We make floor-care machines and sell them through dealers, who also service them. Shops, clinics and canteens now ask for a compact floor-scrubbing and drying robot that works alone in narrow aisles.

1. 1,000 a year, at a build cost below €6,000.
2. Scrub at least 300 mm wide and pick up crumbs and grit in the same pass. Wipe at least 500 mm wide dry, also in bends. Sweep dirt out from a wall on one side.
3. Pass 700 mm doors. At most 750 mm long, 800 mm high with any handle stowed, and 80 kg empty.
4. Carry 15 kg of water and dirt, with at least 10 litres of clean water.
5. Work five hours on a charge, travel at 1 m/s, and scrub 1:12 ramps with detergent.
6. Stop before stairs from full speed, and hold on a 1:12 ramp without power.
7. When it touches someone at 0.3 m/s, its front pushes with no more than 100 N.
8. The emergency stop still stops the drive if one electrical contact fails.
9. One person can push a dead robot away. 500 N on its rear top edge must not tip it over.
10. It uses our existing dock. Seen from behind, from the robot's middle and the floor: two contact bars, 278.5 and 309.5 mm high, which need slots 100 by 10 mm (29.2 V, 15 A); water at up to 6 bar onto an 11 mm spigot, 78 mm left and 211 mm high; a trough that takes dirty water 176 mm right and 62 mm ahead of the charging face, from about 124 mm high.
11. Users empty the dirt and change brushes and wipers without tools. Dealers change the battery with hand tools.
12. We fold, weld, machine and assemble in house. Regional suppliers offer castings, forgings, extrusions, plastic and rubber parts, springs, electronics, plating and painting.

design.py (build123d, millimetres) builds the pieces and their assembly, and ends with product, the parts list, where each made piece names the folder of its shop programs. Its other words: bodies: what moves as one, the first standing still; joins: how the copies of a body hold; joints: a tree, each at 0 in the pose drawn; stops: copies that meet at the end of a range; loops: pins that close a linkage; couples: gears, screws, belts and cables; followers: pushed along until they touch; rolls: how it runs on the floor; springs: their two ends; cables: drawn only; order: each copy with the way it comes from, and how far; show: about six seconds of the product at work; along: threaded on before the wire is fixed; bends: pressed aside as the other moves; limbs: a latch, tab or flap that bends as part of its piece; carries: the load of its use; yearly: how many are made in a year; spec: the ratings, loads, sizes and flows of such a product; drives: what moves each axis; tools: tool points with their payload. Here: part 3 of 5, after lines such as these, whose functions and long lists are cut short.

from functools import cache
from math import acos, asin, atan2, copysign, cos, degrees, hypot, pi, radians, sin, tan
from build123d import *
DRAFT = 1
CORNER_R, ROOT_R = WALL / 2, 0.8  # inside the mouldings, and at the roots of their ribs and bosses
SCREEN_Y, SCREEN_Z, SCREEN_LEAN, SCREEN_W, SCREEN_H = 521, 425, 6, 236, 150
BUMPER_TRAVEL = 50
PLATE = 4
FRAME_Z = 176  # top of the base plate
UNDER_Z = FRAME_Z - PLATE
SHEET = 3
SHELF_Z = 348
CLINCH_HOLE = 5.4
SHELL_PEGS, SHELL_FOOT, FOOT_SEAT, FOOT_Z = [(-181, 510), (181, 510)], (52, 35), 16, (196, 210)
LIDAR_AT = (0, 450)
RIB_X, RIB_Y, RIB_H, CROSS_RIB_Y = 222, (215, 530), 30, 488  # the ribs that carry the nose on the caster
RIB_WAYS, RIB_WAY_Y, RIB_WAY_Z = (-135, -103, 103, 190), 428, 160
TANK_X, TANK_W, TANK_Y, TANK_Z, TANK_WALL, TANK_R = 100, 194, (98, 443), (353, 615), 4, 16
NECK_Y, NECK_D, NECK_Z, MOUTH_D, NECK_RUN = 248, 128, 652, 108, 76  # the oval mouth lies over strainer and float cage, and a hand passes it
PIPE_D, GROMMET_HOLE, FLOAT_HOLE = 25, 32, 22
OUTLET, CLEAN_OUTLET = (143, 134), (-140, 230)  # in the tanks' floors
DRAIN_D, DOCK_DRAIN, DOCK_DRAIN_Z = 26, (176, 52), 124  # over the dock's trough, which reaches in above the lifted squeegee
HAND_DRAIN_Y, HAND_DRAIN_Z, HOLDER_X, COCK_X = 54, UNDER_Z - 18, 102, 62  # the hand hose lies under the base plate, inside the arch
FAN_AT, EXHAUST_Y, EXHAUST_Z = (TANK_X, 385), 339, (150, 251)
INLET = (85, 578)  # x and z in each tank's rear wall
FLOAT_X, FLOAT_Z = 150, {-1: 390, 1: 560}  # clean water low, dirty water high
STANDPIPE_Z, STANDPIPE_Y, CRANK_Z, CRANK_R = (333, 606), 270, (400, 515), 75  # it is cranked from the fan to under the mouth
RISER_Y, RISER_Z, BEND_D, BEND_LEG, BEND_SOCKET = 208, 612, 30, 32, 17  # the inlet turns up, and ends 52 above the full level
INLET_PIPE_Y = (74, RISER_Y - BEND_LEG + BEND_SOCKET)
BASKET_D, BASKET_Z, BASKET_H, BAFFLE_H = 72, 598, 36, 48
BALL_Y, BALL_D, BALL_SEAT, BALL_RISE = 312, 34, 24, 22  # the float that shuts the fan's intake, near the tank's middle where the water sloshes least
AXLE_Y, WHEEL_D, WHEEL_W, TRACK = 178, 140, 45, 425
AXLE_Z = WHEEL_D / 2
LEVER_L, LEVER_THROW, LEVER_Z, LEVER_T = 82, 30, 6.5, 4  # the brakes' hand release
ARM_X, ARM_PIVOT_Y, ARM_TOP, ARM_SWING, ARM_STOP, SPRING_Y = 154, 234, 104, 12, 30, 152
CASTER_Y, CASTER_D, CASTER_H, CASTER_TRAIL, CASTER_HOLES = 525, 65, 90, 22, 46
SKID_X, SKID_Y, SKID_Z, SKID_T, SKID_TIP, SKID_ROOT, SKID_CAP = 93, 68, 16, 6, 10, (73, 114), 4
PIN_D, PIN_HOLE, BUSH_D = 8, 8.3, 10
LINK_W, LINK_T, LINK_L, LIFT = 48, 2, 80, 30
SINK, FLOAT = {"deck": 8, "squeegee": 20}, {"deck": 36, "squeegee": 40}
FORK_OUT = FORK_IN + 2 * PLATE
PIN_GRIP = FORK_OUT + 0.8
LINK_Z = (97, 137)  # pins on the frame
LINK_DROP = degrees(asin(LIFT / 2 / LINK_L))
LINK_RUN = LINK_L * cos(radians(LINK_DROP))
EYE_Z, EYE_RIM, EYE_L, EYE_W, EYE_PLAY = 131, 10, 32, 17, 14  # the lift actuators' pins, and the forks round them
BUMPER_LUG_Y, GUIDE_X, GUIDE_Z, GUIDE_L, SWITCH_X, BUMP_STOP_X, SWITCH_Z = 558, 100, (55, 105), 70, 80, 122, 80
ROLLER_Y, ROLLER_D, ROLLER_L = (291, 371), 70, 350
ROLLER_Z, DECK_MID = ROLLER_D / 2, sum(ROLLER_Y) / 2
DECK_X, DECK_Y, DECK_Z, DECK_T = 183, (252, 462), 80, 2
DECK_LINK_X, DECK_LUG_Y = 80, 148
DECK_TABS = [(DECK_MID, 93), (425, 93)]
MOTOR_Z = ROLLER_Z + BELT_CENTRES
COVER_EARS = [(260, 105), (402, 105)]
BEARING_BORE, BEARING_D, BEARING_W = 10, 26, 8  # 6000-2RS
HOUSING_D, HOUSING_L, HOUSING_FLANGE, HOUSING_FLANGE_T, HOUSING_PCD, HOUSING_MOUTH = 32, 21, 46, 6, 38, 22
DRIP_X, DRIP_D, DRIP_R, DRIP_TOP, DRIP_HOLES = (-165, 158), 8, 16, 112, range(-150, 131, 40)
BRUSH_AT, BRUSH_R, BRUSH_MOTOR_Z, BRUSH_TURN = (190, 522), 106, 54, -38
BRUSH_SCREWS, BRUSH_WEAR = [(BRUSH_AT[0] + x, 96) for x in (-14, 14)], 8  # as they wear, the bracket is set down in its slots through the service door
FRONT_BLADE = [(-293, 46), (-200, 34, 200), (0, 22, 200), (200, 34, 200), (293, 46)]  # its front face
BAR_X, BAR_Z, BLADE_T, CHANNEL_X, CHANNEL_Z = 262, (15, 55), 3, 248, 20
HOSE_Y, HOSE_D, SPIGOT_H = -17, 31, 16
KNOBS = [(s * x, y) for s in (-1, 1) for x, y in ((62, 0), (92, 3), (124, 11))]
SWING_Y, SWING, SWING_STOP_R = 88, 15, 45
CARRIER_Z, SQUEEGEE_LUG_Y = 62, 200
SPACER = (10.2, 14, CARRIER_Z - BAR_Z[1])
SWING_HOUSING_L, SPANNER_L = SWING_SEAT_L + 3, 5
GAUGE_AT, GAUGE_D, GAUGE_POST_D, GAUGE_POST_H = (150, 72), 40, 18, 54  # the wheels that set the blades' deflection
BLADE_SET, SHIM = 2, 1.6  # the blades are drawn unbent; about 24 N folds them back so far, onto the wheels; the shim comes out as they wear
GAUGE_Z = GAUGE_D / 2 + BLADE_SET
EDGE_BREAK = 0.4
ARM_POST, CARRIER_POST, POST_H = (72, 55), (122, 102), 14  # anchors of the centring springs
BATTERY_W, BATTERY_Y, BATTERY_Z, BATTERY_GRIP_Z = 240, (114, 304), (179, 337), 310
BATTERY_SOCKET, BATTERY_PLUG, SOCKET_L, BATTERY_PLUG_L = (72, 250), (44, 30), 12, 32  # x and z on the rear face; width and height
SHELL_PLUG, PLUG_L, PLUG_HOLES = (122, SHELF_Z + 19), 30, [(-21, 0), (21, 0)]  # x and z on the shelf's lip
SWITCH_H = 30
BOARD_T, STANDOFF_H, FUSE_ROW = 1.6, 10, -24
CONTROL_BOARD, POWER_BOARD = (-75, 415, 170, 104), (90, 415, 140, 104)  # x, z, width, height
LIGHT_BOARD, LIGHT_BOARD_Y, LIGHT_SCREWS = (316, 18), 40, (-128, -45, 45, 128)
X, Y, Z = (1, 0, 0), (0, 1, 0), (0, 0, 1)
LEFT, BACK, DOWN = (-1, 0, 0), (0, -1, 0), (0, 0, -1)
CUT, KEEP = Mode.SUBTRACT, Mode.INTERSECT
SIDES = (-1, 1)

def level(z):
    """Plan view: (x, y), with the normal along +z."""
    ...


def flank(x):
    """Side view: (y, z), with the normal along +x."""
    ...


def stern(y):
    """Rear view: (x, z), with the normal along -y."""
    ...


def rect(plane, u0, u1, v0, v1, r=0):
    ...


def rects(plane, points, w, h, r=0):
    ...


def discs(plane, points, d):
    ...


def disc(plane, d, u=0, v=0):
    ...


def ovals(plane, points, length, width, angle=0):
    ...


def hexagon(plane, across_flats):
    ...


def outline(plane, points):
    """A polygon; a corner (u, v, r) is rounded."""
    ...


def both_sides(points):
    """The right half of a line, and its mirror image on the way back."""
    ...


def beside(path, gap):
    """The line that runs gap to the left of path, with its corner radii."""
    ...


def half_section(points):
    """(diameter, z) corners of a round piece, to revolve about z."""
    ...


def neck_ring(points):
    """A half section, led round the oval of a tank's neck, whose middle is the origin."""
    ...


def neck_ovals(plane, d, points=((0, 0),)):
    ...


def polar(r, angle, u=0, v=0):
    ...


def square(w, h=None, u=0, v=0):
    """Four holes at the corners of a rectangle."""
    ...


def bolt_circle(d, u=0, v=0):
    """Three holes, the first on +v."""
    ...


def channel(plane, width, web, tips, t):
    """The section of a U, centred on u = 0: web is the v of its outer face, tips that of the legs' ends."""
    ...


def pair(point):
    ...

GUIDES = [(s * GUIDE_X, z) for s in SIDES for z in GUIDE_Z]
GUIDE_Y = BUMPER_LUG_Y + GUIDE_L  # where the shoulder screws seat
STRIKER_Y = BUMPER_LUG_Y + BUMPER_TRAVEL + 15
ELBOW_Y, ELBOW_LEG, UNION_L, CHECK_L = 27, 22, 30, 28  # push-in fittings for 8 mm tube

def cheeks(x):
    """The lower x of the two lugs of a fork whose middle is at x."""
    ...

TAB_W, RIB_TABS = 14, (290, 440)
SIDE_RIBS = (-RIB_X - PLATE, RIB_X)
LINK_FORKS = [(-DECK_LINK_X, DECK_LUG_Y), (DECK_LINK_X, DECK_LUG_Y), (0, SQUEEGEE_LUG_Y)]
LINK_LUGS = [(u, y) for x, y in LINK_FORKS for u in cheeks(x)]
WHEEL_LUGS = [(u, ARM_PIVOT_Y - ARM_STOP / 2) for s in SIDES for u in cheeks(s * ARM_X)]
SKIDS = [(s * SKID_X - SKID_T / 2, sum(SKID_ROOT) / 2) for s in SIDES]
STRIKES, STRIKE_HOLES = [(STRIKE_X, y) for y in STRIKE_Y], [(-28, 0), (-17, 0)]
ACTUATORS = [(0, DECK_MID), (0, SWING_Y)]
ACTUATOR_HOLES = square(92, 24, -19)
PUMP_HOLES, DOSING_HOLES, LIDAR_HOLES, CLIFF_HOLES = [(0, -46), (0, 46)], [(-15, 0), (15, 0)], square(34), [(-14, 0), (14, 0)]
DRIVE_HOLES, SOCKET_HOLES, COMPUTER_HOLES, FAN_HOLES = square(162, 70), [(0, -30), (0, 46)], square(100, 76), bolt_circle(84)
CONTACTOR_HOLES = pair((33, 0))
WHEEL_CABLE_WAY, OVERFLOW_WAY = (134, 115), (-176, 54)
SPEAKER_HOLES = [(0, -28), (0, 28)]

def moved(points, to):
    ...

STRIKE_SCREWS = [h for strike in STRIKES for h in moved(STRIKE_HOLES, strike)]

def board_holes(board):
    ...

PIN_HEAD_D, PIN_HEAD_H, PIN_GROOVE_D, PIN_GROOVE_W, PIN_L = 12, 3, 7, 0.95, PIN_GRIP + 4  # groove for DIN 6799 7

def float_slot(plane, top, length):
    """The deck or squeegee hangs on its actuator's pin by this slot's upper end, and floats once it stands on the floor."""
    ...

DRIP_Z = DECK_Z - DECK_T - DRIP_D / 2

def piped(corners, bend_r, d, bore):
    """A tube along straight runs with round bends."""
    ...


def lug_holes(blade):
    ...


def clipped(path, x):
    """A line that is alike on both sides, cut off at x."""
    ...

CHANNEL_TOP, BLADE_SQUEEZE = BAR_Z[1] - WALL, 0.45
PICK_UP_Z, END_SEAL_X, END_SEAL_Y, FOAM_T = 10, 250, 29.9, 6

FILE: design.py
def make_front_blade():
    face = clipped(FRONT_BLADE, BAR_X)
    with BuildPart() as p:
        extrude(outline(level(0), face + beside(face, -BLADE_T)[::-1]), CHANNEL_TOP)
        add(lug_holes(FRONT_BLADE), mode=CUT)
        for s in SIDES:  # notches that let the water in
            along = Vector(s * face[3][0], face[3][1] - face[2][1]).normalized()
            extrude(rects(Plane((0, face[2][1], 0), along, along.cross(Vector(Z))), [(u, 0) for u in (40, 105, 170)], 6, 12), 5, both=True, mode=CUT)
    return p.part


SWING_STOP = (0, SWING_Y - SWING_STOP_R)


def squeegee_arm_blank():
    """The skids reach down through its two curved slots."""
    x, y = GAUGE_AT
    with BuildPart() as p:
        extrude(outline(level(0), both_sides([(20, 4), (45, -11, 6), (136, -1, 6), (136, y - 13, 6), (x + 14, y - 13, 8), (x + 14, y + 13, 8), (55, y + 13), (22, SWING_Y + 27, 12)])), PLATE)
        extrude(ovals(level(0), moved(KNOBS, (0, -15)), 35.5, 5.5, 90), PLATE, mode=CUT)  # open slots: the squeegee slides off whole once its screws are slack
        with BuildSketch():
            for s in SIDES:
                with BuildLine(mode=Mode.PRIVATE):
                    arc = CenterArc((0, SWING_Y), SKID_X + 3, 90 - s * 90, -s * (SWING + 18))
                SlotArc(arc, 18)
        extrude(amount=PLATE, mode=CUT)
        for points, d in ((pair(GAUGE_AT) + [SWING_STOP], 8.4), ([(0, SWING_Y)], HOUSING_MOUTH), (bolt_circle(HOUSING_PCD, 0, SWING_Y), 4.5), (pair(ARM_POST), 4)):
            extrude(discs(level(0), points, d), PLATE, mode=CUT)
        extrude(discs(level(0), pair(SHELL_FOOT), 12), PLATE, mode=CUT)  # for the driver that takes off the rear shell
    return p.part


def make_squeegee_arm():
    """A hand meets its rim at the squeegee's screws, so both edges are broken."""
    with BuildPart() as p:
        add(squeegee_arm_blank())
        chamfer([edge for face in p.faces().filter_by(Plane.XY) for edge in face.outer_wire().edges()], EDGE_BREAK)
    return p.part


CARRIER_PIN = SQUEEGEE_LUG_Y - LINK_RUN - SWING_Y  # the links' pins, ahead of the swing axis


def make_carrier_cheek():
    with BuildPart() as p:
        extrude(outline(level(0), [(-15, CARRIER_Z + PLATE), (CARRIER_PIN + 13, CARRIER_Z + PLATE), (CARRIER_PIN + 13, EYE_Z + EYE_RIM, 6), (-15, EYE_Z + EYE_RIM, 6)]), PLATE)
        extrude(rects(level(0), [(CARRIER_PIN / 2, CARRIER_Z + PLATE)], TAB_W, 2 * PLATE - 1), PLATE)
        extrude(discs(level(0), [(CARRIER_PIN, z - LIFT / 2) for z in LINK_Z], PIN_HOLE), PLATE, mode=CUT)
        extrude(float_slot(level(0), EYE_Z, FLOAT["squeegee"]), PLATE, mode=CUT)
        extrude(disc(level(0), 4, CARRIER_POST[0] - SWING_Y, CARRIER_POST[1]), PLATE, mode=CUT)
    return p.part


def make_carrier():
    """The swing axis is z. An M8 screw's head in the curved slot ends the swing; the notches take the cheeks' tabs."""
    with BuildPart() as p:
        extrude(outline(level(CARRIER_Z), both_sides([(FORK_OUT / 2, -SWING_STOP_R - 15, 12), (FORK_OUT / 2, CARRIER_PIN + 13)])), PLATE)
        extrude(rects(level(CARRIER_Z), pair((FORK_OUT / 2, CARRIER_PIN / 2)), 2 * PLATE, TAB_W + 0.2), PLATE, mode=CUT)
        extrude(disc(level(CARRIER_Z), 10.2), PLATE, mode=CUT)
        with BuildSketch(level(CARRIER_Z)):
            with BuildLine(mode=Mode.PRIVATE):
                arc = CenterArc((0, 0), SWING_STOP_R, -89.6 - SWING, 2 * SWING - 0.8)
            SlotArc(arc, 13.7)
        extrude(amount=PLATE, mode=CUT)
    return p.part


def make_swing_spacer():
    return ring(*SPACER)


def make_spring_post():
    with BuildPart() as p:
        revolve(half_section([(0, -4), (4, -4), (4, 0), (6, 0), (6, POST_H - 1), (3.6, POST_H - 1), (3.6, POST_H + 1), (6, POST_H + 1), (6, POST_H + 3), (0, POST_H + 3)]))
    return p.part


GAUGE_THREAD = 22


def make_gauge_post():
    """The long knurled nut that locks a gauge wheel's stem."""
    with BuildPart() as p:
        extrude(disc(level(0), GAUGE_POST_D), GAUGE_POST_H)
        chamfer(p.edges().filter_by(GeomType.CIRCLE), 1)
        revolve(half_section([(0, 0), (8, 0), (8, GAUGE_THREAD), (6.8, GAUGE_THREAD), (6.8, GAUGE_THREAD + 3), (0, GAUGE_THREAD + 4.25)]), mode=CUT)
    return p.part


def make_gauge_fork():
    with BuildPart() as p:
        extrude(outline(flank(0), both_sides([(7, GAUGE_Z - 7, 5), (12, BAR_Z[1] - SHIM)])), 11, both=True)
        extrude(rects(level(0), [(0, 0)], 16.4, 30), GAUGE_D + 4, mode=CUT)
        extrude(disc(flank(0), 6, 0, GAUGE_Z), 12, both=True)
        extrude(disc(level(BAR_Z[1] - SHIM), 8), 20)
    return p.part


# ================================================================ Water and air
TANK_MID, FLUTE_L, FLUTE_DEPTH = sum(TANK_Y) / 2, 236, 11


@cache
def tank_body(inset=0):
    """Both tanks come from this mould; x = 0 is the tank's middle. Flutes hold the long walls against the fan's suction."""
    low, top, reach = TANK_Z[0] + inset, TANK_Z[1] - inset, FLUTE_L / 2 + inset
    neck = neck_ring([(0, top - 1), (NECK_D + 20, top - 1), (NECK_D + 20, top), (NECK_D - 2 * inset, top, 6 + inset), (NECK_D - 2 * inset, NECK_Z - inset, 8 - inset), (0, NECK_Z - inset)])
    with BuildPart() as p:
        extrude(rect(level(low), inset - TANK_W / 2, TANK_W / 2 - inset, TANK_Y[0] + inset, TANK_Y[1] - inset), top - low)
        fillet(p.edges(), TANK_R - inset)
        with Locations((0, NECK_Y)):
            add(neck)
        with BuildPart(mode=Mode.PRIVATE) as flute:
            revolve(half_section([(0, -reach), (60 + 2 * inset, -reach, 29 + inset), (60 + 2 * inset, reach, 29 + inset), (0, reach)]))
        with Locations(*[Location((s * (TANK_W / 2 + 30 - FLUTE_DEPTH), TANK_MID + y, sum(TANK_Z) / 2), (0, 0, 90)) for s in SIDES for y in (-85, 0, 85)]):
            add(flute.part, mode=CUT)
    return p.part


def tank_ports(side):
    """Point on the outside, way in and diameter of each hole; side is 1 for the recovery tank."""
    x = lambda at: side * (at - TANK_X)
    outlet = OUTLET if side > 0 else CLEAN_OUTLET
    ports = [((x(abs(outlet[0])), outlet[1], TANK_Z[0]), Z, GROMMET_HOLE), ((x(INLET[0]), TANK_Y[0], INLET[1]), Y, GROMMET_HOLE), ((x(FLOAT_X), TANK_Y[0], FLOAT_Z[side]), Y, FLOAT_HOLE)]
    return ports + [((0, FAN_AT[1], TANK_Z[0]), Z, GROMMET_HOLE)] * (side > 0)


def tank(side):
    with BuildPart() as p:
        add(tank_body())
        add(tank_body(TANK_WALL), mode=CUT)
        extrude(neck_ovals(level(NECK_Z), MOUTH_D, [(0, NECK_Y)]), -TANK_WALL - 1, mode=CUT)
        for point, way, d in tank_ports(side):
            extrude(disc(Plane(point, z_dir=way), d), TANK_WALL + 1, mode=CUT)
    return p.part


def make_clean_tank():
    return tank(-1)


def make_recovery_tank():
    return tank(1)


PLUG_D, PLUG_H, GASKET_T, GASKET_SQUEEZE = MOUTH_D - 5, 16, 3, 0.8


def make_tank_lid():
    """Its baffle hangs between the strainer and the fan's intake, and lifts out with it."""
    with BuildPart() as p:
        extrude(neck_ovals(level(0), NECK_D - 4), 2.5)
        extrude(neck_ovals(level(0), PLUG_D), -PLUG_H, taper=DRAFT)
        extrude(neck_ovals(level(2.5), PLUG_D - 5), -PLUG_H, taper=DRAFT, mode=CUT)
        extrude(rects(level(2.5 - PLUG_H), [(0, 0)], PLUG_D - 4, 2.6), PLUG_H, taper=DRAFT)  # grip
        extrude(rects(level(2.5 - PLUG_H), [(0, 0)], 1.8, PLUG_D + NECK_RUN - 4), PLUG_H - 4, taper=DRAFT)
        extrude(rects(level(-PLUG_H), [(0, 0)], PLUG_D - 1, 2.6), -BAFFLE_H, taper=0.6)
    return p.part


def make_lid_seal():
    with BuildPart() as p:
        for w, mode in ((NECK_D - 4, Mode.ADD), (PLUG_D - 1, CUT)):
            extrude(rects(level(0), [(0, 0)], w, w + NECK_RUN, w / 2 - 0.5), GASKET_T, mode=mode)
    return p.part


def make_grommet():
    with BuildPart() as p:
        revolve(half_section([(PIPE_D - 0.6, -3), (38, -3), (38, 0), (GROMMET_HOLE + 0.6, 0), (GROMMET_HOLE + 0.6, TANK_WALL + 1), (GROMMET_HOLE - 2, TANK_WALL + 3), (PIPE_D - 0.6, TANK_WALL + 3)]))
    return p.part


def make_standpipe():
    """x = 0 is the tank's middle."""
    return piped([(0, FAN_AT[1], STANDPIPE_Z[0]), (0, FAN_AT[1], CRANK_Z[0]), (0, STANDPIPE_Y, CRANK_Z[1]), (0, STANDPIPE_Y, STANDPIPE_Z[1])], CRANK_R, PIPE_D, PIPE_D - 3)


def make_inlet_pipe():
    return ring(PIPE_D - 3, PIPE_D, INLET_PIPE_Y[1] - INLET_PIPE_Y[0])


def make_inlet_elbow():
    """Its corner is the origin; its socket takes the inlet pipe, and its spigot points up."""
    with BuildPart() as p:
        for d, top, mode in ((BEND_D, BASKET_Z, Mode.ADD), (PIPE_D, RISER_Z, Mode.ADD), (PIPE_D - 4, RISER_Z, CUT)):
            extrude(disc(level(-d / 2 - 0.5), d), top - INLET[1] + d / 2 + 0.5, mode=mode)
            extrude(disc(stern(0), d - 0.4), BEND_LEG, mode=mode)
        extrude(disc(stern(-BEND_LEG), PIPE_D + 0.1), -BEND_SOCKET, mode=CUT)
    return p.part


def make_strainer():
    """A basket that is set on the inlet's spigot and lifts straight off by its hood. The hood breaks the jet and turns it rearward, away from the fan; the water runs off through the floor."""
    with BuildPart() as p:
        revolve(half_section([(PIPE_D + 1, 0), (BASKET_D, 0), (BASKET_D, BASKET_H), (0, BASKET_H), (0, BASKET_H - 2), (BASKET_D - 4, BASKET_H - 2), (BASKET_D - 4, 2), (PIPE_D + 4, 2), (PIPE_D + 4, 12),
                              (PIPE_D - 0.08, 12), (PIPE_D - 0.08, 1)]))
        extrude(rect(level(BASKET_H), -BASKET_D / 2, BASKET_D / 2, -BASKET_D / 2, -16), -2, mode=CUT)
        extrude(discs(level(0), [polar(r, angle) for r, step in ((20, 30), (29, 20)) for angle in range(0, 360, step)], 5), 2, mode=CUT)
        extrude(discs(level(6), [polar(BASKET_D / 2 - 1, angle) for angle in range(195, 346, 15)], 5), BASKET_H - 12, mode=CUT)
    return p.part


BALL_DROP = BALL_RISE + (BALL_D**2 - BALL_SEAT**2) ** 0.5 / 2  # from the seat to the middle of the ball at rest
CAGE_D, CAGE_H, DEMISTER_T = BALL_D + 7, BALL_DROP + BALL_D / 2, 6


def make_fan_filter():
    """The float valve's head, pushed on the standpipe's end at the origin: a duct to the seat, and under the seat a mesh cage for the ball. It lifts off by its tab, which the tank's lid keeps down."""
    y = BALL_Y - STANDPIPE_Y
    with BuildPart() as p:
        extrude(ovals(level(0), [(0, y / 2)], 36 + y, 36, 90), 18)
        extrude(rects(level(18), [(0, y / 2)], 3, y), 13)
        extrude(disc(level(0), PIPE_D + 4), -14)
        extrude(disc(level(2), CAGE_D, 0, y), -CAGE_H - 4)
        extrude(disc(level(-CAGE_H), CAGE_D + DEMISTER_T, 0, y), -2)  # the rim that keeps the demister on
        extrude(ovals(level(2), [(0, y / 2)], 32 + y, 32, 90), 14, mode=CUT)
        for v, bore, depth, mouth in ((0, PIPE_D - 0.08, 14, PIPE_D - 3), (y, BALL_D + 3, CAGE_H, BALL_SEAT)):
            extrude(disc(level(0), bore, 0, v), -depth, mode=CUT)
            extrude(disc(level(0), mouth, 0, v), 2, mode=CUT)
        extrude(discs(level(-2), [polar(BALL_D / 2 + 2.5, angle, 0, y) for angle in range(0, 360, 45)], 10), 2 - CAGE_H, mode=CUT)
    return p.part


def make_demister():
    """A sleeve of open-cell foam, stretched over the cage; it stops spray, foam and lint, and is rinsed out."""
    return ring(CAGE_D - 1.2, CAGE_D + 2 * DEMISTER_T, -CAGE_H)


def make_float_ball():
    with BuildPart() as p:
        Sphere(BALL_D / 2)
    return p.part


def make_foam_pad():
    with BuildPart() as p:
        extrude(rects(level(0), [(0, 0)], 150, 18, 3), FOAM_T)
    return p.part


def make_fan():
    """It hangs under the shelf; the air enters at the top and leaves through the silencer below, into the exhaust hose."""
    outlet = EXHAUST_Y - FAN_AT[1]
    with BuildPart() as p:
        revolve(half_section([(PIPE_D + 0.8, -1), (PIPE_D + 2, 0), (120, 0, 6), (120, -48, 6), (66, -48), (66, -92, 6), (0, -92), (0, -40), (110, -40), (110, -16), (PIPE_D - 3, -16), (PIPE_D - 3, -13), (PIPE_D + 0.8, -13)]))
        extrude(disc(level(-42), 30, 0, outlet), -50)
        extrude(disc(level(-92), PIPE_D, 0, outlet), -20)
        extrude(disc(level(-38), PIPE_D - 3, 0, outlet), -74, mode=CUT)
        extrude(discs(level(0), FAN_HOLES, 4), -9, mode=CUT)
    return p.part


def tank_socket(width):
    """The head of a fitting under the shelf, with the spigot that the tank is set down on."""
    with BuildPart() as p:
        extrude(rect(level(0), -width / 2, width / 2, SOCKET_HOLES[0][1] - 6, SOCKET_HOLES[1][1] + 6, 6), -10)
        extrude(disc(level(0), PIPE_D), SOCKET_H)
        chamfer(p.edges().sort_by(Axis.Z)[-1], 1)
        extrude(discs(level(0), SOCKET_HOLES, 4), -9, mode=CUT)
    return p.part


def push_in_ports(plane, points):
    """Sockets for 8 mm tube, each with a toothed collet and an O-ring, good for 10 bar."""
    with BuildPart() as p:
        extrude(discs(plane, points, 14), PORT_L - 2)
        extrude(discs(plane, points, 12), PORT_L)
        extrude(discs(plane, points, DRIP_D), PORT_L, mode=CUT)
    return p.part


SOCKET_H, SOCKET_BORE, PORT_L = 15, 19, 14
DOCK_DROP, HAND_DROP, OUTLET_DROP = 27, 60, 22  # the ports under the shelf

DOCK_WAY, DRAIN_ELBOW_R = (Vector(DOCK_DRAIN) - Vector(OUTLET)).normalized(), 30  # the dock's port points at its hole in the base plate


def make_drain_valve():
    """The upper port, to the dock, is shut without current. The lower one, to the hand hose, is always open."""
    dock, hand = Plane((0, 0, -DOCK_DROP), z_dir=DOCK_WAY), Plane((0, 0, -HAND_DROP), z_dir=BACK)
    with BuildPart() as p:
        add(tank_socket(38))
        extrude(rect(level(-10), -19, 19, -20, 20, 5), -66)
        extrude(rect(level(-20), -17, 17, 20, 42, 3), -46)
        for port, start, end in ((dock, 13, 46), (hand, 0, 38)):
            extrude(disc(port, 20), end)
            extrude(disc(port.offset(start), 16), end - start, mode=CUT)
        extrude(disc(level(SOCKET_H), SOCKET_BORE), -SOCKET_H - HAND_DROP - 9, mode=CUT)
    return p.part


def make_tank_outlet():
    with BuildPart() as p:
        add(tank_socket(30))
        extrude(rects(level(-10), [(0, 0)], 28, 28, 5), -22)
        add(push_in_ports(stern(14).reverse(), [(0, OUTLET_DROP)]))
        extrude(disc(level(SOCKET_H), SOCKET_BORE), -SOCKET_H - OUTLET_DROP - 4, mode=CUT)
        extrude(disc(stern(0), 6, 0, -OUTLET_DROP), -14, mode=CUT)
    return p.part


def make_water_filter():
    """A mesh cartridge that stands in the clean tank's outlet, at z = 0. Its stem ends in a ring under the tank's lid."""
    ring_z = 250
    with BuildPart() as p:
        revolve(half_section([(14, -12), (SOCKET_BORE - 3, -12), (SOCKET_BORE, -8), (SOCKET_BORE, 0), (26, 0), (26, 60), (7, 66), (7, ring_z - 12), (0, ring_z - 12), (0, 58), (22, 58), (22, 2), (14, 2)]))
        extrude(discs(level(3), [polar(12, angle) for angle in range(0, 360, 60)], 8), 52, mode=CUT)
        extrude(disc(flank(0), 30, 0, ring_z), 2, both=True)
        extrude(disc(flank(0), 22, 0, ring_z), 2, both=True, mode=CUT)
    return p.part


def make_pump():
    with BuildPart() as p:
        extrude(rects(level(0), [(0, 0)], 36, 104, 5), 4)
        extrude(disc(stern(-38), 36, 0, 21), -48)
        extrude(rect(level(4), -20, 20, 8, 38, 5), 40)
        add(push_in_ports(level(44), pair((11, 23))))
        extrude(discs(level(0), PUMP_HOLES, 4.5), 4, mode=CUT)
    return p.part


def make_dosing_valve():
    with BuildPart() as p:
        extrude(rects(level(0), [(0, 0)], 40, 22, 4), 4)
        extrude(rects(level(4), [(0, 0)], 20, 26, 3), 46)
        add(push_in_ports(level(50), [(0, 0)]))
        add(push_in_ports(stern(13).reverse(), [(0, -40)]))
        extrude(discs(level(0), DOSING_HOLES, 4.5), 4, mode=CUT)
    return p.part


def make_elbow():
    with BuildPart() as p:
        for d, past, mode in ((14, 7, Mode.ADD), (DRIP_D, 4, CUT)):
            extrude(disc(level(0), d), ELBOW_LEG + past, mode=mode)
            extrude(disc(stern(0), d - 0.08, 0, ELBOW_LEG), -ELBOW_LEG, mode=mode)
    return p.part


def make_union():
    with BuildPart() as p:
        add(ring(DRIP_D - 2, 14, 2))
        with Locations((0, 0, 1 - UNION_L / 2)):
            add(ring(DRIP_D, 14, UNION_L))
    return p.part


def make_check_valve():
    """Shut; the dock's water lifts its sprung poppet. Its stem, below z = 0, is plugged into the fill port's elbow."""
    with BuildPart() as p:
        revolve(half_section([(5, -16), (DRIP_D - 1, -16), (DRIP_D, -15), (DRIP_D, 0), (15, 0), (15, CHECK_L), (5, CHECK_L), (5, 14), (0, 14), (0, 8), (5, 8)]))
        add(push_in_ports(level(CHECK_L), [(0, 0)]))
    return p.part


def make_fill_valve():
    """Its float shuts the dock's water off when the tank is full. Its outlet points up, 12 above that level, so that no water is drawn back."""
    with BuildPart() as p:
        revolve(half_section([(5, -12), (30, -12), (30, -3), (PIPE_D, -3), (PIPE_D, 26), (8, 28), (8, 40), (23, 42), (23, 100, 4), (0, 100), (0, 22), (5, 22)]))
        add(push_in_ports(level(-12).reverse(), [(0, 0)]))
        extrude(disc(stern(0), 4, 0, 18), -13, mode=CUT)
    return p.part


def make_float_switch():
    with BuildPart() as p:
        revolve(half_section([(0, -12), (16, -12), (16, -6), (30, -6), (30, -2), (FLOAT_HOLE - 4, -2), (FLOAT_HOLE - 4, 10), (10, 12), (10, 28), (17, 30), (17, 70), (0, 70)]))
    return p.part


def make_float_seal():
    with BuildPart() as p:
        revolve(half_section([(FLOAT_HOLE - 4.4, -2), (28, -2), (28, 0), (FLOAT_HOLE + 0.5, 0), (FLOAT_HOLE + 0.5, TANK_WALL + 1), (FLOAT_HOLE - 1.5, TANK_WALL + 3), (FLOAT_HOLE - 4.4, TANK_WALL + 3)]))
    return p.part


def make_suction_hose():
    """From the squeegee's nose up through the hood."""
    x, z = INLET
    return piped([(0, HOSE_Y, BAR_Z[1] + ROOT_R), (0, HOSE_Y, 186), (0, 42, 246), (0, 42, 330), (x, 42, 440), (x, 42, z), (x, TANK_Y[0] - 5, z)], 30, HOSE_D, PIPE_D - 0.2)


DOCK_PORT, HAND_PORT = (Vector(*OUTLET, SHELF_Z - SHEET - drop) + Vector(way) * reach for drop, way, reach in ((DOCK_DROP, DOCK_WAY, 28), (HAND_DROP, BACK, 22)))


def make_drain_hose():
    """A moulded elbow, which keeps its bore round; its long leg is cut to length."""
    return piped([DOCK_PORT, (*DOCK_DRAIN, DOCK_PORT.Z), (*DOCK_DRAIN, DOCK_DRAIN_Z)], DRAIN_ELBOW_R, DRAIN_D, 19.5)


def make_hand_hose():
    """Stowed. Out of its holder it stretches to a bucket or a floor drain."""
    x, _, z = HAND_PORT
    return piped([HAND_PORT, (x, HAND_DRAIN_Y, z), (x, HAND_DRAIN_Y, HAND_DRAIN_Z), (COCK_X, HAND_DRAIN_Y, HAND_DRAIN_Z)], DRAIN_D, DRAIN_D, 19.8)


def make_drain_cock():
    """Shut; its tail, below z = 0, sits in the hose."""
    with BuildPart() as p:
        revolve(half_section([(16, -18), (20, -18), (20, 0), (28, 0), (28, 34), (22, 36), (22, 48), (16, 48), (16, 26), (0, 26), (0, 8), (16, 8)]))
        extrude(disc(stern(-12), 10, 0, 17), 6)
        extrude(ovals(stern(-17), [(0, 17)], 32, 7), 9)
    return p.part


def make_hose_holder():
    """A spring clip under the base plate, at z = 0."""
    middle = HAND_DRAIN_Z - UNDER_Z
    with BuildPart() as p:
        extrude(disc(flank(0), DRAIN_D + 4, 0, middle), 7, both=True)
        extrude(rects(level(0), [(0, 0)], 14, 14), -8)
        extrude(disc(flank(0), DRAIN_D, 0, middle), 7, both=True, mode=CUT)
        extrude(rects(level(middle), [(0, 0)], 14, DRAIN_D - 4), -DRAIN_D, mode=CUT)
        extrude(disc(level(0), 4), -8, mode=CUT)
    return p.part


def hose_clip(d, wing=0):
    with BuildPart() as p:
        add(ring(d - 0.4, d + 1.2, 8))
        extrude(rect(level(0), d / 2, d / 2 + 4, -4, 4), 8)
        if wing:
            extrude(outline(flank(d / 2 + 1.5), [(4, 1), (4 + wing, 1, 3), (4 + wing, 13, 3), (4, 7)]), 2)
    return p.part


# ================================================================ Electrics
def make_battery():
    """Its grip and its socket face the rear."""
    length, spot = BATTERY_Y[1] - BATTERY_Y[0], [(BATTERY_SOCKET[0], BATTERY_SOCKET[1] - BATTERY_Z[0])]
    grip, rear = level(BATTERY_GRIP_Z - BATTERY_Z[0]), stern(-length / 2)
    with BuildPart() as p:
        extrude(rects(level(0), [(0, 0)], BATTERY_W, length, 8), BATTERY_Z[1] - BATTERY_Z[0])
        fillet(p.edges().group_by(Axis.Z)[0] + p.edges().group_by(Axis.Z)[-1], 4)
        extrude(channel(grip, 110, -length / 2 - 27, -length / 2, 5), 8, both=True)
        extrude(rects(rear, spot, *[side + 5 for side in BATTERY_PLUG], 4), SOCKET_L)
        extrude(rects(rear, spot, *BATTERY_PLUG, 2), SOCKET_L, mode=CUT)
    return p.part


def make_battery_plug():
    """Pulled, it isolates the robot."""
    with BuildPart() as p:
        extrude(rects(level(0), [(0, 0)], *[side + 0.08 for side in BATTERY_PLUG], 2), BATTERY_PLUG_L)
        extrude(channel(stern(0), BATTERY_PLUG[0], BATTERY_PLUG_L + 16, BATTERY_PLUG_L, 3), 6, both=True)
    return p.part


def drive_box(depth, fins):
    with BuildPart() as p:
        extrude(rects(level(0), [(0, 0)], 174, 90, 4), 3)
        extrude(rects(level(0), [(0, 0)], 150, 96, 3), depth)
        extrude(rects(level(depth), [(0, 10 * k - 5 * (fins - 1)) for k in range(fins)], 130, 5), -4, mode=CUT)
        extrude(discs(level(0), DRIVE_HOLES, 4.5), 3, mode=CUT)
    return p.part


def make_computer():
    with BuildPart() as p:
        extrude(rects(level(0), [(0, 0)], 120, 96, 5), -33)
        extrude(rects(level(-33), [(x, 0) for x in range(-45, 46, 10)], 5, 96), 5, mode=CUT)
        extrude(discs(level(0), COMPUTER_HOLES, 4), -9, mode=CUT)
    return p.part


def make_contactor():
    with BuildPart() as p:
        extrude(ovals(level(0), [(0, 0)], 78, 14), 3)
        extrude(rects(level(0), [(0, 0)], 52, 40, 4), 30)
        extrude(discs(level(0), CONTACTOR_HOLES, 4.5), 3, mode=CUT)
    return p.part


def make_lidar():
    with BuildPart() as p:
        revolve(half_section([(0, 0), (60, 0), (60, 28), (54, 30), (48, 55, 4), (0, 55)]))
        extrude(discs(level(0), LIDAR_HOLES, 3), 6, mode=CUT)
    return p.part


def make_cliff_sensor():
    with BuildPart() as p:
        extrude(ovals(level(0), [(0, 0)], 36, 8), 3)
        extrude(rects(level(0), [(0, 0)], 20, 20, 2), 13)
        extrude(discs(level(13), pair((4.5, 0)), 7), -1, mode=CUT)
        extrude(discs(level(0), CLIFF_HOLES, 3.4), 3, mode=CUT)
    return p.part


def make_speaker():
    """It sounds down through the open underside."""
    with BuildPart() as p:
        revolve(half_section([(0, 0), (46, 0), (46, 22), (40, 22), (14, 16), (0, 18)]))
        extrude(ovals(level(0), [(0, 0)], 65, 9, 90), 3)
        extrude(discs(level(0), SPEAKER_HOLES, 3.4), 3, mode=CUT)
    return p.part


def make_shell_plug():
    """Both halves, mated; all the rear shell's leads part here."""
    with BuildPart() as p:
        extrude(ovals(level(0), [(0, 0)], PLUG_L + 21, 9), 3)
        extrude(rects(level(0), [(0, 0)], PLUG_L, 24, 3), 18)
        extrude(rects(level(18), [(0, 0)], 16, 8, 1), 3)  # latch
        extrude(discs(level(0), PLUG_HOLES, 3.4), 3, mode=CUT)
    return p.part


def make_bumper_switch():
    with BuildPart() as p:
        extrude(rects(level(0), [(0, 0)], 17, SWITCH_H, 2), -BUMPER_TRAVEL - 4)
        extrude(disc(level(0), 12), 13)
        extrude(disc(level(13), 7.1), -14 - BUMPER_TRAVEL, mode=CUT)
    return p.part


def make_plunger():
    with BuildPart() as p:
        extrude(disc(level(0), 7), STRIKER_Y - BUMPER_LUG_Y)
    return p.part


def make_screen():
    with BuildPart() as p:
        extrude(rects(level(0), [(0, 0)], SCREEN_W + 22, SCREEN_H + 22, 13), 2)
        extrude(rects(level(0), [(0, 0)], SCREEN_W, SCREEN_H, 4), -12)
    return p.part


def board(width, height, holes):
    with BuildPart() as p:
        extrude(rects(level(0), [(0, 0)], width, height), BOARD_T)
        extrude(discs(level(0), holes, 3.2), BOARD_T, mode=CUT)
    return p.part


def make_control_board():
    return board(*CONTROL_BOARD[2:], board_holes(CONTROL_BOARD))


def make_power_board():
    with BuildPart() as p:
        add(board(*POWER_BOARD[2:], board_holes(POWER_BOARD)))
        extrude(disc(level(0), 2.4, POWER_BOARD[0] - POWER_SOCKETS["wheels"][0] - 0.6, FUSE_ROW), BOARD_T, mode=CUT)  # the ATO fuse holder's peg
    return p.part


def make_light_board():
    return board(*LIGHT_BOARD, [(x, 0) for x in LIGHT_SCREWS])


def cable_grommet(hole, wall=PLATE):
    with BuildPart() as p:
        revolve(half_section([(hole - 6, 1.5), (hole + 3, 1.5), (hole + 3, 0), (hole + 0.2, 0), (hole + 0.2, -wall), (hole + 2, -wall), (hole - 1, -wall - 2), (hole - 6, -wall - 2)]))
    return p.part


# ================================================================ Standard parts
# Machine screws without a lock nut, set screws, spring posts and axle nuts go in with medium threadlocker
def ring(bore, d, length):
    """A washer, a length of tube, or the room of a coil spring."""
    with BuildPart() as p:
        revolve(half_section([(bore, 0), (d, 0), (d, length), (bore, length)]))
    return p.part


def screw(d, length, head, key=0, point=0.12):
    """head: (diameter, z) corners from its bearing face up."""
    with BuildPart() as p:
        revolve(half_section([(0, -length), (d * (0.76 if point < 0.5 else 0.2), -length), (d, point * d - length), (d, 0), *head, (0, head[-1][1])]))
        if key:
            extrude(hexagon(level(head[-1][1]), key), -0.55 * key, mode=CUT)
    return p.part


def cap_screw(d, length):
    across, key = {3: (5.5, 2.5), 6: (10, 5), 8: (13, 6)}[d]
    return screw(d, length, [(across, 0), (across, 0.9 * d), (0.9 * across, d)], key)


def button_screw(length):
    return screw(4, length, [(7.6, 0), (7.6, 0.35), (6.2, 1.4), (3.4, 2.2)], 2.5)


def tapping_screw(d, length):
    with BuildPart() as p:
        add(screw(d, length, [(1.9 * d, 0), (1.9 * d, 0.48 * d), (1.24 * d, 0.83 * d)], point=0.8))
        for w, h in ((d, d / 5), (d / 5, d)):
            extrude(rects(level(0.83 * d), [(0, 0)], w, h), -d / 2, mode=CUT)
    return p.part


def hand_screw(d, length, across, height):
    return screw(d, length, [(across - 2, 0), (across, 1), (across, height - 1), (across - 2, height)])


def make_shoulder_screw():
    return screw(6, 9.5, [(PIN_D, 0), (PIN_D, GUIDE_L), (13, GUIDE_L), (13, GUIDE_L + 5.5)], 4)


def set_screw(d, length):
    with BuildPart() as p:
        revolve(half_section([(0, -length), (0.76 * d, -length), (d, 0.12 * d - length), (d, 0), (0, 0)]))
        extrude(hexagon(level(0), d / 2), -d / 2, mode=CUT)
    return p.part


def nut(d, across_flats, height, collar=0):
    with BuildPart() as p:
        extrude(hexagon(level(0), across_flats), height)
        if collar:
            extrude(disc(level(height), across_flats - 1), collar)
        extrude(disc(level(0), d), height + collar, mode=CUT)
    return p.part


def e_clip(groove, t):
    with BuildPart() as p:
        add(ring(groove, 2 * groove, t))
        extrude(outline(level(0), [(0, -0.4 * groove), (groove, -0.45 * groove), (groove, 0.45 * groove), (0, 0.4 * groove)]), t, mode=CUT)
    return p.part


def make_clinch_nut():
    with BuildPart() as p:
        revolve(half_section([(4, -0.9), (CLINCH_HOLE, -0.9), (CLINCH_HOLE, 0), (7.9, 0), (7.9, 2), (4, 2)]))
    return p.part


def make_clinch_stud():
    with BuildPart() as p:
        revolve(half_section([(0, 0), (4, 0), (4, 13.5), (3.1, 14), (0, 14)]))
    return p.part


def insert(d, length):
    return ring(d, d + 1, -length)


def make_magnet():
    with BuildPart() as p:
        extrude(disc(level(0), 10), 3)
    return p.part


# ================================================================ Springs: wire, outer diameter, fitted length
WHEEL_SPRING, BUMPER_SPRING = (3.5, 32, UNDER_Z - ARM_TOP), (0.9, 13, GUIDE_Y - BUMPER_LUG_Y - PLATE)
ARM_Z = BAR_Z[1] + PLATE
SPRING_ENDS, SPRING_HOOK = (Vector(*ARM_POST, ARM_Z + POST_H), Vector(FORK_OUT / 2 + POST_H, *CARRIER_POST)), 4.2
CENTRING_SPRING = (0.8, 8, round((SPRING_ENDS[1] - SPRING_ENDS[0]).length - 2 * SPRING_HOOK, 1))


def coil(wire, outer, length):
    return ring(outer - 2 * wire, outer, length)


def make_wheel_spring():
    return coil(*WHEEL_SPRING)


def make_bumper_spring():
    return coil(*BUMPER_SPRING)


def make_centring_spring():
    return coil(*CENTRING_SPRING)


# ================================================================ Where each copy stands, and what it moves with
PLACES, BODIES = {}, {"frame": []}


def at(x, y, z, way=Z):
    """A piece's z along way; on a wall, its y points up."""
    return Location(Plane((x, y, z), x_dir={Z: X, DOWN: LEFT, X: Y, LEFT: BACK, Y: LEFT, BACK: X}.get(way), z_dir=way))


def place(piece, *locations, body="frame"):
    """Adds copies of a piece, and gives their names."""
    known = PLACES.setdefault(piece, [])
    names = [f"{piece}-{len(known) + k + 1}" for k in range(len(locations))]
    known += locations
    BODIES.setdefault(body, []).extend(names)
    return names


def on_level(z, points, way=Z):
    return [at(x, y, z, way) for x, y in points]


def on_flank(x, points, way):
    return [at(x, y, z, way) for y, z in points]


def on_stern(y, points, way):
    return [at(x, y, z, way) for x, z in points]


def put(names, way=None, travel=40):
    return {"put": names, "from": list(way), "travel": travel} if way else {"put": names}


def from_below(names, way, travel):
    return {"put": names, "path": [[travel * v for v in way], [0, 0, -UNDER_Z]]}


def aside(name, steps, way=None, travel=100, path=None):
    """A group that is built on the bench and then fitted."""
    return [{"group": name, "steps": steps}, {"put": ["@" + name], "path": path} if path else put(["@" + name], way, travel)]


JOINS = []


def join(names, host, how):
    JOINS.extend([name, host[0], how] for name in names)


def pinned(x, y, z, side, body="frame", clip_from=BACK):
    """A pin through the fork at x, with its head on that side, and its clip; gives the two steps."""
    way = (side, 0, 0)
    pin = place("Pivot pin", at(x + side * FORK_OUT / 2, y, z, way), body=body)
    clip = place("Pin clip", Location(Plane((x + side * (FORK_OUT / 2 - PIN_GRIP - 0.92), y, z), -Vector(clip_from), way)), body=body)
    join(clip, pin, "snap")
    return [from_below(pin, way, PIN_L + 4) if side * x < 0 else put(pin, way, PIN_L + 1), put(clip, clip_from, 13)]


def bushed(host, x, points, body):
    """Flanged bushes in both legs of a link or arm; gives the two steps."""
    steps = [put(place("Flanged bush", *on_flank(x + s * LINK_W / 2, points, (s, 0, 0)), body=body), (s, 0, 0), 10) for s in SIDES]
    join(steps[0]["put"] + steps[1]["put"], host, "press")
    return steps


def clinched(host, on, face, points, way, body="frame"):
    nuts = place("Clinch nut M4", *on(face, points, way), body=body)
    join(nuts, host, "press")
    return put(nuts, way, 10)


def cartridge(name, location, way, spindle_name, fixed, turning, housing_name="Bearing housing", spacers=0):
    """A housing with two bearings and a spindle, built as a group. Gives the group, the spindle and the housing."""
    shell, shaft, back = place(housing_name, location, body=fixed), place(spindle_name, location, body=turning), [-v for v in way]
    steps = [put(shell)]
    for z in (BEARING_W + spacers * SPACER[2], 0):
        outer, inner = place("Bearing outer ring", location * Pos(0, 0, z), body=fixed), place("Bearing inner ring", location * Pos(0, 0, z), body=turning)
        join(outer, shell, "press")  # a push fit, shut in between the shoulder and the plate
        join(inner, shaft, "press")
        steps.append(put(outer + inner, back, z + 20))
        steps += [put(place("Swing spacer", location * Pos(0, 0, z - (k + 1) * SPACER[2]), body=turning), back) for k in range(spacers) if z]
    return {"group": name, "steps": steps + [put(shaft, way, 60)]}, shaft, shell


def closed(piece, host, location, way, body):
    """A lip seal or a cap, pressed into a bearing's opening; gives the step."""
    names = place(piece, location, body=body)
    join(names, host, "press")
    return put(names, way, 30)


HOME = Location()

# ---------------------------------------------------------------- Welded frame
base_plate = place("Base plate", at(0, 0, FRAME_Z))
link_lugs = place("Link lug", *on_level(UNDER_Z, LINK_LUGS, X))
wheel_lugs = place("Wheel lug", *on_level(UNDER_Z, WHEEL_LUGS, X))
skids, skid_caps = place("Anti-tip skid", *on_level(UNDER_Z, SKIDS, X)), place("Skid cap", *on_level(SKID_Z, pair((SKID_X, SKID_Y))))
bumper_lugs = place("Bumper lug", at(-GUIDE_X, BUMPER_LUG_Y, UNDER_Z, Y), at(GUIDE_X, BUMPER_LUG_Y + PLATE, UNDER_Z, BACK))
gussets = place("Bumper gusset", *[at(s * BUMP_STOP_X - PLATE / 2, BUMPER_LUG_Y, UNDER_Z, X) for s in SIDES])
caster_bracket = place("Caster bracket", at(0, CASTER_Y, CASTER_H))
side_ribs, cross_rib = place("Side rib", *[at(x, 0, UNDER_Z, X) for x in SIDE_RIBS]), place("Cross rib", at(0, CROSS_RIB_Y + PLATE, UNDER_Z, BACK))
join(link_lugs + wheel_lugs + skids + bumper_lugs + gussets + caster_bracket + side_ribs + cross_rib, base_plate, "weld")  # MIG fillets
join(side_ribs + caster_bracket + gussets, cross_rib, "weld")
for parts, hosts, how in ((gussets, bumper_lugs, "weld"), (skid_caps, skids, "press")):
    JOINS += [[part, host, how] for part, host in zip(parts, hosts)]
rib_grommets = place("Small grommet", *on_stern(CROSS_RIB_Y, [(x, RIB_WAY_Z) for x in RIB_WAYS], BACK))
join(rib_grommets, cross_rib, "snap")
cable_grommets = place("Cable grommet", *on_level(FRAME_Z, pair(WHEEL_CABLE_WAY) + [(DRIP_X[1], DECK_MID), OVERFLOW_WAY]))
ORDER = [put(base_plate), put(link_lugs, DOWN), put(wheel_lugs + skids, DOWN), put(bumper_lugs + caster_bracket + side_ribs, DOWN), put(cross_rib, DOWN), put(gussets, DOWN, 140),
         put(skid_caps, DOWN, 15), put(cable_grommets, Z, 15), put(rib_grommets, BACK, 15),
         put(place("Lidar", at(*LIDAR_AT, FRAME_Z)), Z), put(place("Screw M3x8", *on_level(UNDER_Z, moved(LIDAR_HOLES, LIDAR_AT), DOWN)), DOWN, 12)]
for s, rib in zip(SIDES, side_ribs):
    grommet = place("Small grommet", at(s * RIB_X, RIB_WAY_Y, RIB_WAY_Z, (-s, 0, 0)))
    join(grommet, [rib], "snap")
    ORDER.append(put(grommet, (-s, 0, 0), 15))
plungers = []
for spot, side in zip(on_stern(BUMPER_LUG_Y, pair((SWITCH_X, SWITCH_Z)), Y), ("left", "right")):
    plungers += place("Switch plunger", spot, body=f"{side} plunger")
    ORDER.append(from_below(place("Bumper switch", spot) + plungers[-1:], BACK, BUMPER_TRAVEL + 18))

# ---------------------------------------------------------------- Lifts
DECK_PIN_Y, CARRIER_PIN_Y = DECK_LUG_Y + LINK_RUN, SQUEEGEE_LUG_Y - LINK_RUN
LINKS = {}  # body: pin on the frame, pin on what it lifts
for (x, y), fork in zip(LINK_FORKS, ("left deck", "right deck", "squeegee")):
    for z, height in zip(LINK_Z[::-1], ("upper", "lower")):
        LINKS[f"{height} {fork} link"] = ((x, y, z), (x, DECK_PIN_Y if x else CARRIER_PIN_Y, z - LIFT / 2))
for body, (root, tip) in sorted(LINKS.items(), key=lambda link: abs(link[1][0][0])):
    link = place("Lift link", Pos(root) * Rot(0, 0, 0 if root[0] else 180) * Rot(-LINK_DROP, 0, 0), body=body)
    ORDER += aside(body, [put(link), *bushed(link, root[0], [root[1:], tip[1:]], body)], DOWN) + pinned(*root, -1 if root[0] < 0 else 1)
actuator_cases = place("Actuator case", at(*ACTUATORS[0], FRAME_Z), at(*ACTUATORS[1], FRAME_Z + SHEET))
actuator_rods = [name for a, body in zip(ACTUATORS, ("deck rod", "squeegee rod")) for name in place("Actuator rod", at(*a, FRAME_Z), body=body)]
deck_actuator, squeegee_actuator = (list(unit) for unit in zip(actuator_cases, actuator_rods))
ORDER += [put(deck_actuator, Z, 80), put(place("Screw M4x8", *on_level(FRAME_Z + 4, moved(ACTUATOR_HOLES, ACTUATORS[0]))), Z, 12)]

# ---------------------------------------------------------------- Squeegee
squeegee_bar, inner_channel, rear_blade, front_blade = (place(piece, HOME, body="squeegee") for piece in ("Squeegee bar", "Inner channel", "Rear blade", "Front blade"))
channel_inserts = place("Insert M5", *on_level(CHANNEL_TOP, KNOBS), body="squeegee")
hand_screws = place("Hand screw", *on_level(ARM_Z, KNOBS), body="squeegee")
squeegee_arm = place("Squeegee arm", at(0, 0, BAR_Z[1]), body="squeegee")
arm_posts, swing_stop = place("Spring post", *on_level(ARM_Z, pair(ARM_POST)), body="squeegee"), place("Screw M8x16", at(*SWING_STOP, ARM_Z), body="squeegee")
end_seals = place("End seal", *[at(s * END_SEAL_X, END_SEAL_Y, CHANNEL_TOP, (s, 0, 0)) for s in SIDES], body="squeegee")
carrier, carrier_cheeks = place("Squeegee carrier", at(0, SWING_Y, 0), body="carrier"), place("Carrier cheek", *[at(x, SWING_Y, 0, X) for x in cheeks(0)], body="carrier")
swing_group, _, swing_housing = cartridge("swing bearing", at(0, SWING_Y, BAR_Z[1], DOWN), DOWN, "Swing spindle", "squeegee", "carrier", "Swing housing", 2)
join(channel_inserts, inner_channel, "press")  # knurled, and melted in
join(carrier_cheeks, carrier, "weld")
join(end_seals, squeegee_bar, "glue")  # contact cement
SPRINGS, gauge_wheels = [], []
steps = [put(squeegee_arm), swing_group, put(["@swing bearing"], DOWN), put(place("Screw M4x10", *on_level(ARM_Z, bolt_circle(HOUSING_PCD, 0, SWING_Y)), body="squeegee") + arm_posts + swing_stop, Z, 20),
         put(place("Lock nut M8", at(*SWING_STOP, BAR_Z[1], DOWN), body="squeegee"), DOWN, 20),
         put(place("Swing spacer", at(0, SWING_Y, BAR_Z[1]), body="carrier"), Z), *aside("carrier", [put(carrier), put(carrier_cheeks, Z)], Z, 40),
         put(place("Washer M8", at(0, SWING_Y, CARRIER_Z + PLATE), body="carrier"), Z, 80), put(place("Lock nut M8", at(0, SWING_Y, CARRIER_Z + PLATE + 1.6), body="carrier"), Z, 80),
         closed("Bearing cap", swing_housing, at(0, SWING_Y, BAR_Z[1] - SWING_HOUSING_L, DOWN), DOWN, "squeegee")]
for s, side in zip(SIDES, ("left", "right")):
    x, y = s * GAUGE_AT[0], GAUGE_AT[1]
    gauge_wheels += place("Gauge wheel", at(x, y, GAUGE_Z, X), body=f"{side} gauge wheel")
    a, b = (Vector(s * end.X, end.Y, end.Z) for end in SPRING_ENDS)
    along = (b - a).normalized()
    spring = place("Centring spring", at(*(a + along * SPRING_HOOK), tuple(along)), body="carrier")
    SPRINGS.append({"copy": spring[0], "from": ["carrier", tuple(b - along * SPRING_HOOK)], "to": ["squeegee", tuple(a + along * SPRING_HOOK)]})
    steps += [put(place("Washer M8", at(x, y, BAR_Z[1] - SHIM), body="squeegee"), DOWN), put(place("Gauge fork", at(x, y, 0), body="squeegee") + gauge_wheels[-1:], DOWN), put(place("Gauge post", at(x, y, ARM_Z), body="squeegee"), Z),
              put(place("Spring post", at(s * FORK_OUT / 2, *CARRIER_POST, (s, 0, 0)), body="carrier"), (s, 0, 0), 10), put(spring, (s, 0, 1), 20)]
carrier_eye, carrier_eye_clip = pinned(0, SWING_Y, EYE_Z, 1, "squeegee float")
ORDER += aside("squeegee arm", [*steps, carrier_eye, carrier_eye_clip], DOWN, 140)
ORDER += [step for z in LINK_Z for step in pinned(0, CARRIER_PIN_Y, z - LIFT / 2, 1, "carrier")]
SQUEEGEE_STEPS = aside("squeegee", [put(squeegee_bar), *aside("channel", [put(inner_channel), put(channel_inserts, Z, 12), put(rear_blade, BACK), put(front_blade, Y)], DOWN, 60),
                                    put(end_seals, DOWN, 60), put(hand_screws, Z, 16)], BACK, 80)

# ---------------------------------------------------------------- Brush deck
PLATE_X = DECK_X + SHEET
hood, tray_rail = place("Deck hood", HOME, body="deck"), place("Tray rail", HOME, body="deck")
deck_brackets = place("Deck bracket", *on_level(0, pair((DECK_LINK_X, DECK_Y[0]))), body="deck")
lift_bracket = place("Lift bracket", *[at(x, DECK_MID, DECK_Z, X) for x in cheeks(0)], body="deck")
drip_tube, drip_plug = place("Drip tube", at(0, DECK_MID, DRIP_Z), body="deck"), place("Drip plug", at(DRIP_X[0], DECK_MID, DRIP_Z, LEFT), body="deck")
motor_plate, end_plate = place("Motor plate", at(-PLATE_X, 0, 0, X), body="deck"), place("End plate", at(DECK_X, 0, 0, X), body="deck")
join(deck_brackets + lift_bracket + drip_tube + tray_rail, hood, "weld")  # TIG stitches
drip_union = place("Push-in union", at(DRIP_X[1], DECK_MID, DRIP_TOP), body="deck")
join(drip_plug, drip_tube, "press")
join(drip_union, drip_tube, "press")  # held by the toothed collet of the fitting, and sealed by its O-ring
deck_steps = [put(hood), put(drip_tube, DOWN, 110), put(tray_rail, DOWN), put(deck_brackets, BACK), put(lift_bracket, Z), put(drip_plug, LEFT, 12), put(drip_union, Z)]
deck_steps += [clinched(hood, on_flank, s * (DECK_X - DECK_T), DECK_TABS, (-s, 0, 0), "deck") for s in SIDES]
roller_motors = place("Roller motor", *on_flank(-DECK_X, [(y, MOTOR_Z) for y in ROLLER_Y], X), body="deck")
drive_steps, idler_steps, rollers, rotors, COUPLES = [put(motor_plate)], [put(end_plate)], [], [], []
for y, end, motor in zip(ROLLER_Y, ("rear", "front"), roller_motors):
    roller, rotor, low, high = f"{end} roller", f"{end} rotor", at(-DECK_X, y, ROLLER_Z, X), at(-DECK_X, y, MOTOR_Z, X)
    rollers += place("Brush roller", at(0, y, ROLLER_Z, X), body=roller)
    rotors += place("Roller motor rotor", high, body=rotor)
    large, small, belt = place("Roller pulley", low, body=roller), place("Motor pulley", high, body=rotor), place("Toothed belt", low, body="deck")
    group, _, shell = cartridge(f"{end} drive", low, X, "Drive spindle", "deck", roller)
    group["steps"].append(closed("Shaft seal", shell, low * Pos(0, 0, HOUSING_L), X, "deck"))
    drive_steps += [group, put([f"@{end} drive"], X, 50), put([motor, rotors[-1]], X),
                    put(place("Screw M4x8", *on_flank(-PLATE_X, bolt_circle(HOUSING_PCD, y, ROLLER_Z), LEFT), body="deck") + place("Screw M3x8", *on_flank(-PLATE_X, square(31, 31, y, MOTOR_Z), LEFT), body="deck"), LEFT, 12),
                    put(large + small, LEFT), put(place("Set screw M4", at(-DECK_X - 23.5, y, ROLLER_Z + 10), body=roller) + place("Set screw M3", at(-DECK_X - 22, y, MOTOR_Z + 6), body=rotor), Z, 10),
                    {"put": belt, "in_place": "wound"}]  # slipped over both pulleys while the motor is slack in its slots
    group, idler, shell = cartridge(f"{end} idler", at(DECK_X, y, ROLLER_Z, LEFT), LEFT, "Idler spindle", "deck", roller)
    clip = place("Idler clip", at(DECK_X + 0.05, y, ROLLER_Z, X), body=roller)
    join(clip, idler, "snap")
    group["steps"] += [put(clip, BACK, 30), closed("Shaft seal", shell, at(DECK_X - HOUSING_L, y, ROLLER_Z, LEFT), LEFT, "deck")]
    idler_steps += [group, put([f"@{end} idler"], LEFT), put(place("Screw M4x8", *on_flank(PLATE_X, bolt_circle(HOUSING_PCD, y, ROLLER_Z), X), body="deck"), X, 12),
                    closed("Bearing cap", end_plate, at(PLATE_X, y, ROLLER_Z, X), X, "deck")]
    COUPLES.append({"follows": rotor, "drive": roller, "between": small + large, "belt": belt[0]})
deck_steps += [*aside("roller drive", drive_steps, LEFT), put(place("Screw M4x8", *on_flank(-PLATE_X, DECK_TABS, LEFT), body="deck"), LEFT, 12),
               put(place("Belt cover", at(-PLATE_X, 0, 0, X), body="deck"), LEFT), put(place("Screw M4x8", *on_flank(-PLATE_X - 2.5, COVER_EARS, LEFT), body="deck"), LEFT, 12),
               put(rollers, X, 380), *aside("end plate", idler_steps, X, 50), put(place("Thumb screw", *on_flank(PLATE_X, DECK_TABS, X), body="deck"), X, 12)]
deck_eye, deck_eye_clip = pinned(0, DECK_MID, EYE_Z, 1, "deck float")
ORDER += [*aside("deck", deck_steps, DOWN, 140), {"put": deck_eye["put"], "path": [[PIN_L + 4, 0, 0], [0, 20, 0], [200, 0, 0]]}, deck_eye_clip]
ORDER += [step for s in SIDES for z in LINK_Z for step in pinned(s * DECK_LINK_X, DECK_PIN_Y, z - LIFT / 2, -s, "deck")]

# ---------------------------------------------------------------- Wheels, caster and side brush
hubs, tyres, levers, ARM_STOPS = [], [], [], []
for s, side in zip(SIDES, ("left", "right")):
    x, out, arm_body, wheel = s * ARM_X, (s, 0, 0), f"{side} arm", f"{side} wheel"
    seat = at(x + s * LINK_W / 2, AXLE_Y, AXLE_Z, out)
    arm, spring = place("Wheel arm", at(x, ARM_PIVOT_Y, AXLE_Z), body=arm_body), place("Wheel spring", at(x, SPRING_Y, ARM_TOP))
    hubs.append(place("Hub stator", seat, body=arm_body) + place("Hub rotor", seat, body=wheel))
    tyres += place("Tyre", seat, body=wheel)
    levers += place("Brake lever", seat * Rot(0, 0, 90 + s * (90 + LEVER_THROW / 2)), body=f"{side} brake lever")
    grommet = place("Small grommet", at(x - s * LINK_W / 2, AXLE_Y, AXLE_Z, (-s, 0, 0)), body=arm_body)
    join(grommet, arm, "snap")
    SPRINGS.append({"copy": spring[0], "from": ["frame", [x, SPRING_Y, UNDER_Z]], "to": [arm_body, [x, SPRING_Y, ARM_TOP]]})
    stop_pin = pinned(x, ARM_PIVOT_Y - ARM_STOP, AXLE_Z, s, clip_from=DOWN)
    ARM_STOPS += [{"joint": arm_body, "at": end, "between": arm + stop_pin[0]["put"]} for end in (-ARM_SWING, 0)]
    ORDER += [put(place("Rubber buffer", at(x, SPRING_Y, UNDER_Z, DOWN)), DOWN), put(spring, DOWN, 80),
              *aside(arm_body, [put(arm), *bushed(arm, x, [(ARM_PIVOT_Y, AXLE_Z)], arm_body), put(grommet, (-s, 0, 0), 10), put(place("Rubber buffer", at(x, SPRING_Y, ARM_TOP), body=arm_body), Z)], DOWN),
              *pinned(x, ARM_PIVOT_Y, AXLE_Z, s, clip_from=DOWN), *stop_pin,
              put(hubs[-1] + tyres[-1:] + levers[-1:] + place("Hub brake", seat, body=arm_body), out, 30), {"put": place("Axle nut", seat * Pos(0, 0, -PLATE - 8), body=arm_body), "path": [[-s * 16, 0, 0], [0, 0, -50]]}]
caster = place("Caster plate", at(0, CASTER_Y, CASTER_H)) + place("Caster fork", at(0, CASTER_Y, CASTER_H), body="caster fork") + place("Caster wheel", at(0, CASTER_Y - CASTER_TRAIL, CASTER_D / 2, X), body="caster wheel")
brush_turn = Pos(*BRUSH_AT) * Rot(0, 0, BRUSH_TURN)
brush_motor = place("Brush gearmotor", at(*BRUSH_AT, BRUSH_MOTOR_Z)) + place("Brush shaft", brush_turn * Pos(0, 0, BRUSH_MOTOR_Z), body="side brush")
ORDER += [put(place("Door strike", *on_level(UNDER_Z, STRIKES)), X, 60), put(place("Hose holder", at(HOLDER_X, HAND_DRAIN_Y, UNDER_Z)), BACK, 80),
          put(place("Screw M4x8", *on_level(FRAME_Z, STRIKE_SCREWS + [(HOLDER_X, HAND_DRAIN_Y)])), Z, 12),
          put(caster, DOWN), put(place("Screw M6x16", *on_level(CASTER_H - 3, square(CASTER_HOLES, v=CASTER_Y), DOWN)), DOWN, 18),
          put(place("Lock nut M6", *on_level(CASTER_H + PLATE, square(CASTER_HOLES, v=CASTER_Y))), Z, 12),
          *aside("brush drive", [put(place("Brush bracket", at(*BRUSH_AT, BRUSH_MOTOR_Z))), put(brush_motor, Z, 28),
                                 put(place("Screw M3x8", *on_level(BRUSH_MOTOR_Z - PLATE, square(22, 22, *BRUSH_AT), DOWN)), DOWN, 12)], DOWN, 140),
          put(place("Hand screw", *on_stern(CROSS_RIB_Y, BRUSH_SCREWS, BACK)), BACK, 16)]

# ---------------------------------------------------------------- Nose, skirt and bumper
bumper, bumper_inserts = place("Bumper", HOME, body="bumper"), place("Insert M6", *on_stern(GUIDE_Y, GUIDES, BACK), body="bumper")
